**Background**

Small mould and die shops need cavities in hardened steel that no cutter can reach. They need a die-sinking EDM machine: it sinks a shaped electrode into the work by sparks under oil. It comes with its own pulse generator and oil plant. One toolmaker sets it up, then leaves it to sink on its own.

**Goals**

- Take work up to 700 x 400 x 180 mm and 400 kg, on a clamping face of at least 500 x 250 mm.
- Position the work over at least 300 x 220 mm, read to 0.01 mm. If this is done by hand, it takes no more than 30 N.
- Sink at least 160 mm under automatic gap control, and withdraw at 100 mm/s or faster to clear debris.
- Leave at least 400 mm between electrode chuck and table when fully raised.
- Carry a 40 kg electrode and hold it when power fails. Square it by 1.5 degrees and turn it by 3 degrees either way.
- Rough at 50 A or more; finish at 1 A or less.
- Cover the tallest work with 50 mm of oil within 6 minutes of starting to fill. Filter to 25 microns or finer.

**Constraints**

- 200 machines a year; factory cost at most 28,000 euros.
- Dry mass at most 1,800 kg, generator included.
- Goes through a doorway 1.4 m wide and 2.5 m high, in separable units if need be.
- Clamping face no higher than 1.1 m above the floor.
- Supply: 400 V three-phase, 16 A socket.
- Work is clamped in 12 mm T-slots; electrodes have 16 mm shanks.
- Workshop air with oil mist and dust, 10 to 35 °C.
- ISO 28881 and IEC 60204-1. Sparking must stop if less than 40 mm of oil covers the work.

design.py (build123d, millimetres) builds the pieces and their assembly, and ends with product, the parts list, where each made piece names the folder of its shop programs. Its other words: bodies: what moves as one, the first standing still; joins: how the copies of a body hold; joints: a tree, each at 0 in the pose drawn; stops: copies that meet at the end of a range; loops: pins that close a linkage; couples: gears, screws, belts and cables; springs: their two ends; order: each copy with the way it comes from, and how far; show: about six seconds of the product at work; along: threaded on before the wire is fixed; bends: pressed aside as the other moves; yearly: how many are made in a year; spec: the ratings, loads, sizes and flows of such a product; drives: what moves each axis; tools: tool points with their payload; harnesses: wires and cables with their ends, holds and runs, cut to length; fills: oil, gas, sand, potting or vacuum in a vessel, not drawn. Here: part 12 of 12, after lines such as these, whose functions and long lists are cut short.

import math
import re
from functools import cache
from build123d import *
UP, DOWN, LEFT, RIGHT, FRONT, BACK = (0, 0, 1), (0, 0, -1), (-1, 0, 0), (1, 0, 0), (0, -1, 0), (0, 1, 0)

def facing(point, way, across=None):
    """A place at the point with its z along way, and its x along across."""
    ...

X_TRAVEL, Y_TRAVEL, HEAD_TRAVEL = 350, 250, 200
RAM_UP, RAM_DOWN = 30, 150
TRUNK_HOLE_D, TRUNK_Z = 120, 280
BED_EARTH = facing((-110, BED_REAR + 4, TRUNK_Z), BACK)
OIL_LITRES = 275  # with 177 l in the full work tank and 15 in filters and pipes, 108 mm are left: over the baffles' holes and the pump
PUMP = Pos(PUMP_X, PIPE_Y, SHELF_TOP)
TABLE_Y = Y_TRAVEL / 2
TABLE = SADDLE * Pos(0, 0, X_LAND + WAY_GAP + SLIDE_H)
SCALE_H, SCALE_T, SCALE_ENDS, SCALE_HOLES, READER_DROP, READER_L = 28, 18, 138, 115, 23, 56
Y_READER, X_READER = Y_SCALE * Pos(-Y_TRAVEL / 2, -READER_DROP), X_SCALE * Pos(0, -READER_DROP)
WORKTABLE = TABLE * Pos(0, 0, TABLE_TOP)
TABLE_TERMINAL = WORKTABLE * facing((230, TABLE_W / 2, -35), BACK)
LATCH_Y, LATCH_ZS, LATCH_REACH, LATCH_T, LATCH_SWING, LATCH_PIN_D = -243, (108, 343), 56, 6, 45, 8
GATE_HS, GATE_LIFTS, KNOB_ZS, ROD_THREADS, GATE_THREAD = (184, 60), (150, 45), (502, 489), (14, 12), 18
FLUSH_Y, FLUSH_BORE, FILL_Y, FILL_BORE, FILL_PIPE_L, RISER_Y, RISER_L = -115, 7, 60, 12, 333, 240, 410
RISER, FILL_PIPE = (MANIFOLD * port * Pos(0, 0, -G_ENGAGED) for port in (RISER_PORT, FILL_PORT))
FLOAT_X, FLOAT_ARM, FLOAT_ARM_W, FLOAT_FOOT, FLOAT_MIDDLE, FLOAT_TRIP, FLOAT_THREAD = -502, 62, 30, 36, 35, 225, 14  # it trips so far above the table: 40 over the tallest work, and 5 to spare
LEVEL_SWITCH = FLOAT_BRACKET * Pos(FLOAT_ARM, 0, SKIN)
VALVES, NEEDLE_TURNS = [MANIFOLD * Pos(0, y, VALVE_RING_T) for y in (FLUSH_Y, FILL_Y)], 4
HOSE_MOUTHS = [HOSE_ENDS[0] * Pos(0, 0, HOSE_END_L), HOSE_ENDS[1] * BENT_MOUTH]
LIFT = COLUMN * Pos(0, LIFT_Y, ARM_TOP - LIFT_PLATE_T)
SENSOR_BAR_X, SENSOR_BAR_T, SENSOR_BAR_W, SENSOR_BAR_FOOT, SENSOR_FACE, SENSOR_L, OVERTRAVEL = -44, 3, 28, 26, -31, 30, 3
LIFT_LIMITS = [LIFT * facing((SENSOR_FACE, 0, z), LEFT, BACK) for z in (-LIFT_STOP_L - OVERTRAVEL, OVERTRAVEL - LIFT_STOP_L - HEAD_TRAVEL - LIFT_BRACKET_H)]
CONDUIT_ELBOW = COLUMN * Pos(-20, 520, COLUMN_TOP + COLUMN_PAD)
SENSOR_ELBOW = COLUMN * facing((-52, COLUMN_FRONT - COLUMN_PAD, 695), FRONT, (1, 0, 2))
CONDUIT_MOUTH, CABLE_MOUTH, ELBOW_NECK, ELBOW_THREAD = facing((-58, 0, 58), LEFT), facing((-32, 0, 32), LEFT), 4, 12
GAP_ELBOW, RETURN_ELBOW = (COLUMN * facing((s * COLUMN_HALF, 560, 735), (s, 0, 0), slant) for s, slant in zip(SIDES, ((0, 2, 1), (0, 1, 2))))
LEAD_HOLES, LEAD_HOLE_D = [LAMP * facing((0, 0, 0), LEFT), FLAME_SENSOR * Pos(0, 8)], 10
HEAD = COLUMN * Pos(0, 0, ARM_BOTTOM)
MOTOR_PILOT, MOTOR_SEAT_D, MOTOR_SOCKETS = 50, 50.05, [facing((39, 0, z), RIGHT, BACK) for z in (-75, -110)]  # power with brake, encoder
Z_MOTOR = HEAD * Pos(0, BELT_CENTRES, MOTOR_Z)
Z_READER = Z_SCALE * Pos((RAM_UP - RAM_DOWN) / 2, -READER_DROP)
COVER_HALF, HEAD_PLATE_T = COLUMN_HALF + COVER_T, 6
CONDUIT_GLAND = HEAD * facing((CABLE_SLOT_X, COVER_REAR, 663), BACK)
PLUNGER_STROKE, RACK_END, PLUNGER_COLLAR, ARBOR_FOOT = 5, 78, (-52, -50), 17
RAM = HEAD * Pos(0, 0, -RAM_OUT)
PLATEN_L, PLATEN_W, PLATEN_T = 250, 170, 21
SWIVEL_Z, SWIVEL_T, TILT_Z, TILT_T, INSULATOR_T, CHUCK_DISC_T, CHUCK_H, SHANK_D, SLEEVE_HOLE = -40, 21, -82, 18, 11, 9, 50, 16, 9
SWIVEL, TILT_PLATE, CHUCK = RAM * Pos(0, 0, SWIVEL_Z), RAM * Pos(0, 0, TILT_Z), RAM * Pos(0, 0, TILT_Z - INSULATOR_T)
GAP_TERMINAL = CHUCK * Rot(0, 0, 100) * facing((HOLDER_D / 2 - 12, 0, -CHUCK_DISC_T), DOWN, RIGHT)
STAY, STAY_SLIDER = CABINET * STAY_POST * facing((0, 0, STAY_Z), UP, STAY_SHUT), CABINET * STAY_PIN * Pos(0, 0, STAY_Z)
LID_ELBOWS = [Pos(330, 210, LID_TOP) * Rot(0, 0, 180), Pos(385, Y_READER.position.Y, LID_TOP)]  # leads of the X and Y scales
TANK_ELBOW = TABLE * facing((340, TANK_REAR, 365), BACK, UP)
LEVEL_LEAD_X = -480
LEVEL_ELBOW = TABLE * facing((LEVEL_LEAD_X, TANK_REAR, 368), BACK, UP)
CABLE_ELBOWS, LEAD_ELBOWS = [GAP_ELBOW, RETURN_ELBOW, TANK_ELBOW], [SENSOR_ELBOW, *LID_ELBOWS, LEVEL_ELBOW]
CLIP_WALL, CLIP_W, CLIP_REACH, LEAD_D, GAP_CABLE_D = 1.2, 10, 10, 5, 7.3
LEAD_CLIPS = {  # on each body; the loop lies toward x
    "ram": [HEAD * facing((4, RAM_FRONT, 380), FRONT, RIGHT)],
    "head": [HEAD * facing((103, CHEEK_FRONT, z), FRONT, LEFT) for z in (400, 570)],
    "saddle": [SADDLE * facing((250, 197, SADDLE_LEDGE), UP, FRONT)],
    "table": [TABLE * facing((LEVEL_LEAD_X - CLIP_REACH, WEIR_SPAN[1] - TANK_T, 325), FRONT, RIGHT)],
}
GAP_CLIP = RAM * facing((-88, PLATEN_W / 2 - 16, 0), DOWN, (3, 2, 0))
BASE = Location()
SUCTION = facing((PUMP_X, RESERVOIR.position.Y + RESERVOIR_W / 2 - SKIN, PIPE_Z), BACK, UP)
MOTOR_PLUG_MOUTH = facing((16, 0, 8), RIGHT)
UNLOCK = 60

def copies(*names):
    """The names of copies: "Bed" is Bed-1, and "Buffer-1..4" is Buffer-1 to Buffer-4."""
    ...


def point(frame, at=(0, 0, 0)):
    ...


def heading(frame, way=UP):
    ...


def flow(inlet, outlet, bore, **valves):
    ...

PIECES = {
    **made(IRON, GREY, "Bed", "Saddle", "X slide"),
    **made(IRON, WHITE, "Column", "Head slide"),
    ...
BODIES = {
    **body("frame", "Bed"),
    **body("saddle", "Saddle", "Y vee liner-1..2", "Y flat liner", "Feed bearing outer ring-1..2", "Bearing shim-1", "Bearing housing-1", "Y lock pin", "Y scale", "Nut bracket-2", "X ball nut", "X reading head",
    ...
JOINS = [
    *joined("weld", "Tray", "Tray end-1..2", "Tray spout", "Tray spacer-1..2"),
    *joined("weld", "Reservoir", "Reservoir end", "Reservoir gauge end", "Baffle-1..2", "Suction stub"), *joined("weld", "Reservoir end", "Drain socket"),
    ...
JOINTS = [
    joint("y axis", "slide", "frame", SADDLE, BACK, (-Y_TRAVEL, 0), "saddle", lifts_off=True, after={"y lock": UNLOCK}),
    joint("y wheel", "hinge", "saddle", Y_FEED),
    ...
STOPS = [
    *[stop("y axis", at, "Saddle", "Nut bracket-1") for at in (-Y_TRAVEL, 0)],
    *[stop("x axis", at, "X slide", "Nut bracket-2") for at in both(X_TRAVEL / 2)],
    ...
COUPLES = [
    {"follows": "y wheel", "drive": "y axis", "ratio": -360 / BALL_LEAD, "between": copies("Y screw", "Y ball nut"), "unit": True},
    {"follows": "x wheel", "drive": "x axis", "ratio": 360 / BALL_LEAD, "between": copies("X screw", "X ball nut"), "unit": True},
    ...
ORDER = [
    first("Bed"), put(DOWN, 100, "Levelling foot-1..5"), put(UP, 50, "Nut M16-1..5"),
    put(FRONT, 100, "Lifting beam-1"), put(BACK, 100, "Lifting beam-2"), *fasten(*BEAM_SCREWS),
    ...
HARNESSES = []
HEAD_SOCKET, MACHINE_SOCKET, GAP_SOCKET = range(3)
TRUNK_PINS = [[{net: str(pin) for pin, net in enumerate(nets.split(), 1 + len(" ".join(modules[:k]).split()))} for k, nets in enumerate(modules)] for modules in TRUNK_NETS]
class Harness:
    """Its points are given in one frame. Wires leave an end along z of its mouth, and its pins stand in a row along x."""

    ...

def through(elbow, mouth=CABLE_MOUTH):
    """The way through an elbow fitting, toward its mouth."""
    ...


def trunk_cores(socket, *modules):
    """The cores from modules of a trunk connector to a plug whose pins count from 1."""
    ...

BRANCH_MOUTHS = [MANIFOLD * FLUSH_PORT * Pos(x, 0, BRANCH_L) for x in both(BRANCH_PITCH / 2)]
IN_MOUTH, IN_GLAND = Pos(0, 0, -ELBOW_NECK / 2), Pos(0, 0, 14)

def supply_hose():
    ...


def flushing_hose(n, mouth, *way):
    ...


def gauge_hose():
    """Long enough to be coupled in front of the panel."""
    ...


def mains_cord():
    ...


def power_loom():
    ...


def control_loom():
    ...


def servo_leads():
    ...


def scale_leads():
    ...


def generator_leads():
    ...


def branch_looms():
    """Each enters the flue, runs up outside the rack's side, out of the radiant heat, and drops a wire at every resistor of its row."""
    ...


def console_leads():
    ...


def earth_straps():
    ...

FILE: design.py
def head_trunk():
    h = Harness("Head trunk", BASE, "Trunk plug")
    h.trunk(HEAD_SOCKET, "Conduit gland-2", 16, 16, 2580)
    h.posts(-12, 645, 4)
    h.grip("column", "Conduit elbow", CONDUIT_ELBOW * CONDUIT_MOUTH * IN_MOUTH)
    h.grip("head", "Conduit gland", CONDUIT_GLAND * IN_GLAND)
    h.run("skirt", 685, (0, 760, 285), (-8, 650, 420), "post 1", cover="ties")
    h.run("post 4", 405, *through(CONDUIT_ELBOW, CONDUIT_MOUTH), "column", cover="ties")
    h.run("column", 560, (-135, 430, 2170), (-40, 320, 2235), "head", cover="conduit 15")
    for n, name in enumerate(("motor", "encoder")):
        h.end(name, "Servo motor", "M17 9", Z_MOTOR * MOTOR_SOCKETS[n] * MOTOR_PLUG_MOUTH, drawn=f"Motor plug-{n + 1}", keyed="their inserts", fitted_in_place=True)
    h.run("head", 165, HEAD * Pos(62, 150, 612), "motor")
    h.run("head", 205, HEAD * Pos(74, 148, 600), "encoder")
    h.end("scale", "Z reading head", "lead", Z_READER * facing((-READER_L / 2, -4, SCALE_T - 4), (-2, 0, 1)))
    for name, n, clip in (("upper clip", 3, LEAD_CLIPS["head"][1]), ("lower clip", 2, LEAD_CLIPS["head"][0]), ("ram clip", 1, LEAD_CLIPS["ram"][0])):
        h.clip(name, f"Lead clip-{n}", clip)
    h.run("head", 355, HEAD * Pos(90, 60, 660), HEAD * Pos(93, -55, 635), "upper clip", 170, "lower clip", 330, HEAD * Pos(90, -74, 290), HEAD * Pos(53, -64, 250), HEAD * Pos(16, -54, 290), "ram clip", 145, HEAD * Pos(36, -54, 408), HEAD * Pos(52, -34, 380), "scale")
    h.cable("6x0.5 robot cable", "plug", "motor", trunk_cores(HEAD_SOCKET, 0, 2), 2.8)
    h.cable("6x0.14 screened robot cable", "plug", "encoder", trunk_cores(HEAD_SOCKET, 1))
    h.cable("4x0.14 screened robot cable", "plug", "scale", trunk_cores(HEAD_SOCKET, 3))

def machine_trunk():
    h = Harness("Machine trunk", BASE, "Trunk plug")
    h.trunk(MACHINE_SOCKET, "Trunk gland-1", 24, 16, 2370)
    h.end("pump", "Pump", "screw", PUMP * Pos(-20, 165, 185), "PUMP1 PUMP2 PUMP3 PE", 3)
    h.end("X", "X reading head", "M8 4", X_READER * facing((-READER_L / 2, 0, SCALE_T / 2), LEFT), fitted_in_place=True)
    h.end("Y", "Y reading head", "M8 4", Y_READER * facing((0, -8, SCALE_T / 2), FRONT), fitted_in_place=True)
    h.hold("fork", (50, 862, TRUNK_Z), FRONT)
    h.hold("base", (220, 825, TRUNK_Z), RIGHT)
    h.ties(7.5, "lid 1", "lid 2")
    for n, name in enumerate(("level elbow", "X elbow", "Y elbow")):
        h.grip(name, f"Lead elbow-{n + 1}", LEAD_ELBOWS[n] * CABLE_MOUTH * IN_MOUTH)
    h.clip("saddle clip", "Lead clip-4", LEAD_CLIPS["saddle"][0])
    h.run("skirt", 42, "fork", 205, (80, 825, TRUNK_Z), "base", 295, (300, 800, 330), (285, 770, 420), "lid 2", 425, "lid 1", cover="ties")
    h.run("base", 240, (370, 785, 290), "pump")
    h.run("lid 1", 215, (330, 240, 450), *through(LID_ELBOWS[0]), "X elbow", 545, (470, 190, 570), (440, 280, 730), "saddle clip", 205, "X")
    h.run("lid 1", 365, (380, 100, 448), *through(LID_ELBOWS[1]), "Y elbow", 130, "Y")

    h.posts(13, 660, 4)
    h.end("lift", "Lift motor", "lead", LIFT * facing((25, 180, -95), BACK))
    h.end("level", "Level switch", "M8 3", LEVEL_SWITCH * facing((0, 0, -FLOAT_THREAD), DOWN), fitted_in_place=True)
    h.grip("tank elbow", "Lead elbow-4", LEVEL_ELBOW * CABLE_MOUTH * IN_MOUTH)
    h.end("lamp", "Lamp arm", "screw", LEAD_HOLES[0] * Rot(180, 0, 0), "+24V 0V", 2.5)
    h.end("flame", "Flame sensor", "screw", LEAD_HOLES[1] * Rot(180, 0, 0), "+24V 0V LOOP3 LOOP4", 2)
    for n, name in enumerate(("upper", "lower")):
        h.end(name, f"Lift limit sensor-{n + 1}", "lead", LIFT_LIMITS[n] * Pos(0, 0, SENSOR_L))
    h.clip("tank clip", "Lead clip-5", LEAD_CLIPS["table"][0])
    h.run("fork", 630, (35, 770, 285), (15, 665, 420), "post 1", cover="ties")
    h.run("post 2", 370, (38, 550, 1340), (40, 500, 1368), "flame")
    h.run("post 2", 430, (-45, 550, 1340), *through(SENSOR_ELBOW), "level elbow", 900, (-180, 446, 1090), (-360, 450, 990), (-470, 455, 1110), "tank elbow")
    h.run("tank elbow", 220, *through(LEVEL_ELBOW)[::-1], TABLE * Pos(LEVEL_LEAD_X, 205, 370), "tank clip", 334, TABLE * Pos(-485, 160, 258), TABLE * Pos(-495, 85, 153), TABLE * Pos(-507, 12, 170), "level")
    h.run("post 3", 230, (-20, 610, 1540), (-70, 562, 1472), "lamp")
    h.run("post 4", 385, (20, 590, 1850), "lift")
    h.run("post 4", 575, (-30, 580, 1835), (-78, 220, 1837), "upper")
    h.run("post 4", 600, (-30, 590, 1790), (-78, 220, 1600), "lower")

    pins = TRUNK_PINS[MACHINE_SOCKET][0] | TRUNK_PINS[MACHINE_SOCKET][1]
    for end, kind, nets, amps in (("pump", "4x1 cable", "PUMP1 PUMP2 PUMP3 PE", 1.1), ("lift", "4x0.75 cable", "UP DOWN COMMON PE", 0.8), ("lamp", "2x0.5 cable", "+24V 0V", 0.25),
                                  ("flame", "4x0.34 cable", "+24V 0V LOOP3 LOOP4", 0.05), ("upper", "2x0.34 cable", "LIFT UPPER", 0.15), ("lower", "2x0.34 cable", "LIFT LOWER", 0.15)):
        h.cable(kind, "plug", end, " ".join(f"{net.replace('LIFT', 'SAFE')}:{pins[net]}:{net}" for net in nets.split()), amps)
    h.cable("2x0.5 robot cable", "plug", "level", f"SAFE:{pins['SAFE']}:1 LEVEL:{pins['LEVEL']}:3", 0.25)
    for axis, module in (("X", 2), ("Y", 3)):
        h.cable("4x0.14 screened robot cable", "plug", axis, trunk_cores(MACHINE_SOCKET, module))


def gap_trunk():
    h = Harness("Gap trunk", BASE, "Trunk plug")
    h.trunk(GAP_SOCKET, "Trunk gland-2", 3, 70, 2810)
    h.posts(-12, 680, 2)
    h.lug("bed", "Bed", 8, BED_EARTH, heading(BED_EARTH.inverse(), UP))
    h.lug("chuck", "Electrode chuck", 8, GAP_TERMINAL, (1, -2, 0))
    h.lug("table", "Worktable", 8, TABLE_TERMINAL, heading(TABLE_TERMINAL.inverse(), RIGHT))
    for n, name in enumerate(("left elbow", "right elbow", "tank elbow")):
        h.grip(name, f"Cable elbow-{n + 1}", CABLE_ELBOWS[n] * CABLE_MOUTH * IN_MOUTH)
    h.clip("platen", "Gap cable clip", GAP_CLIP, GAP_CABLE_D)
    h.hold("fork", (-50, 862, TRUNK_Z), FRONT)
    h.run("fork", 145, (-70, 825, 330), "bed")
    h.run("skirt", 42, "fork", 615, (-35, 775, 285), (-14, 682, 420), "post 1", cover="ties")
    h.run("post 2", 450, (-35, 575, 1360), *through(GAP_ELBOW), "left elbow", 575, (-130, 420, 1340), (-130, 280, 1290), (-115, 130, 1335), "platen", 140, (-66, 58, 1325), (-60, 64, 1275), "chuck")
    h.run("post 2", 450, (35, 575, 1360), *through(RETURN_ELBOW), "right elbow", 845, (175, 500, 1080), (260, 470, 940), (335, 457, 1060), "tank elbow", 515, *through(TANK_ELBOW)[::-1], (345, 360, 1180), (335, 300, 970), "table")
    h.wire("16 mm2 flex white", 48, "CHUCK plug.2 chuck.1")
    h.wire("16 mm2 flex black", 48, "TABLE plug.3 table.1")
    h.wire("6 mm2 flex green-yellow", 0, "PE plug.1 bed.1")


flushing_hose(1, BRANCH_MOUTHS[1], 1380, (-400, -108, 345), (-340, 20, 250), (-300, 200, 100), (-100, 245, 30), (200, 245, 30), (320, 215, 85))
flushing_hose(2, BRANCH_MOUTHS[0], 710, (-400, -122, 345), (-350, -110, 220), (-370, 30, 110), (-340, 150, 100))
for lay in (supply_hose, gauge_hose, mains_cord, power_loom, control_loom, servo_leads, scale_leads, generator_leads, branch_looms, console_leads, earth_straps, head_trunk, machine_trunk, gap_trunk):
    lay()

product = {
    "name": "Die-sinking EDM machine, 350 size",
    "yearly": 200,
    "pieces": PIECES,
    "bodies": BODIES,
    "joins": JOINS,
    "joints": JOINTS,
    "stops": STOPS,
    "loops": [{"between": ["console stay", "console"], "type": "slot", "at": point(STAY_SLIDER), "axis": list(UP), "along": heading(STAY, RIGHT)}],
    "couples": COUPLES,
    "springs": [{"copy": "Bellows-1", "from": ["head", point(HEAD, (0, 0, -HEAD_PLATE_T))], "to": ["ram", point(RAM, (0, 0, PLATEN_T))]}],
    "bends": [copies("Dial finger", "Dial blade"), copies("Door gasket", "Door frame")],
    "harnesses": HARNESSES,
    "fills": [{"in": "Reservoir-1", "of": "mineral oil", "litres": OIL_LITRES}],
    "drives": [
        {"joint": "z axis", "by": copies("Servo motor", "Servo motor shaft"), "rated": 2780, "peak": 8300, "speed": 125, "brake": True},  # 1.27 N m, belt 2 : 1, lead 5, 87 %
        {"joint": "head lift", "by": copies("Lift motor", "Lift motor hub"), "rated": 2800, "peak": 4200, "speed": 6, "brake": True},  # 6 N m, lead 4, 30 %; the screw locks itself
    ],
    "tools": [{"on": "Worktable-1", "at": point(WORKTABLE), "payload_kg": 500}, {"on": "Electrode chuck-1", "at": point(CHUCK, (0, 0, -CHUCK_H)), "payload_kg": 50}],
    "order": ORDER,
    "show": [
        {"move": {"y lock": UNLOCK, "x lock": UNLOCK, "head lock": UNLOCK, "level lock": UNLOCK}, "seconds": 0.3},
        {"move": {"head lift": 150, "y axis": -200, "x axis": -150}, "seconds": 1.2},
        {"move": {"head lift": 0, "y axis": -TABLE_Y, "x axis": 0, "level gate": 125}, "seconds": 1.2},
        {"move": {"y lock": 0, "x lock": 0, "head lock": 0, "level lock": 0, "z axis": 8 - RAM_DOWN, "plunger": -PLUNGER_STROKE / 2}, "seconds": 0.9},
        {"move": {"z axis": 30 - RAM_DOWN, "plunger": PLUNGER_STROKE / 2}, "seconds": 0.3},  # a jump flushes the gap
        {"move": {"z axis": 1 - RAM_DOWN, "plunger": -PLUNGER_STROKE / 2}, "seconds": 0.5},
        {"move": {"z axis": 0, "plunger": PLUNGER_STROKE / 2, "drain gate": GATE_LIFTS[1]}, "seconds": 0.7},
        {"move": {"lower latch": -LATCH_SWING, "upper latch": -LATCH_SWING}, "seconds": 0.3},
        {"move": {"tank door": 110}, "seconds": 1},
    ],
    "spec": {
        "grams": 1600000,  # machine and cabinet, without oil
        "size": [None, None, 2165], "volts": 400, "watts": 6000,
        "loads": [{"on": "Worktable-1", "newtons": 4900, "way": list(DOWN)}, {"on": "Platen-1", "newtons": 490, "way": list(DOWN)}],
        "mates": [["Worktable-1", "T-slot 12"]],
        "work": [
            {"drive": "x wheel", "by": "hand", "out": "x axis", "travel": X_TRAVEL, "newtons": 600},
            {"drive": "y wheel", "by": "hand", "out": "y axis", "travel": Y_TRAVEL, "newtons": 700},
            {"drive": "z motor", "by": "motor", "out": "z axis", "travel": RAM_DOWN + RAM_UP, "newtons": 490, "rated": 1270},
            {"drive": "lift screw", "by": "motor", "out": "head lift", "travel": HEAD_TRAVEL, "newtons": 490, "rated": 6000},
        ],
        "flows": [
            flow(SUCTION * Pos(0, 0, 3), HOSE_MOUTHS[0] * Pos(0, 0, -3), 12, open={"stop valve": 0}, shut={"stop valve": 90}),  # reservoir, pump, filters, supply hose
            flow(HOSE_MOUTHS[1] * Pos(0, 0, -3), FILL_PIPE * Pos(0, 0, FILL_PIPE_L - 3), 7, open={"fill valve": 90}, shut={"fill valve": 0}),
            flow(HOSE_MOUTHS[1] * Pos(0, 0, -3), BRANCH_MOUTHS[0] * Pos(0, 0, -3), 1.5, open={"flush valve": 360 * NEEDLE_TURNS}, shut={"flush valve": 0}),
        ],
    },
}
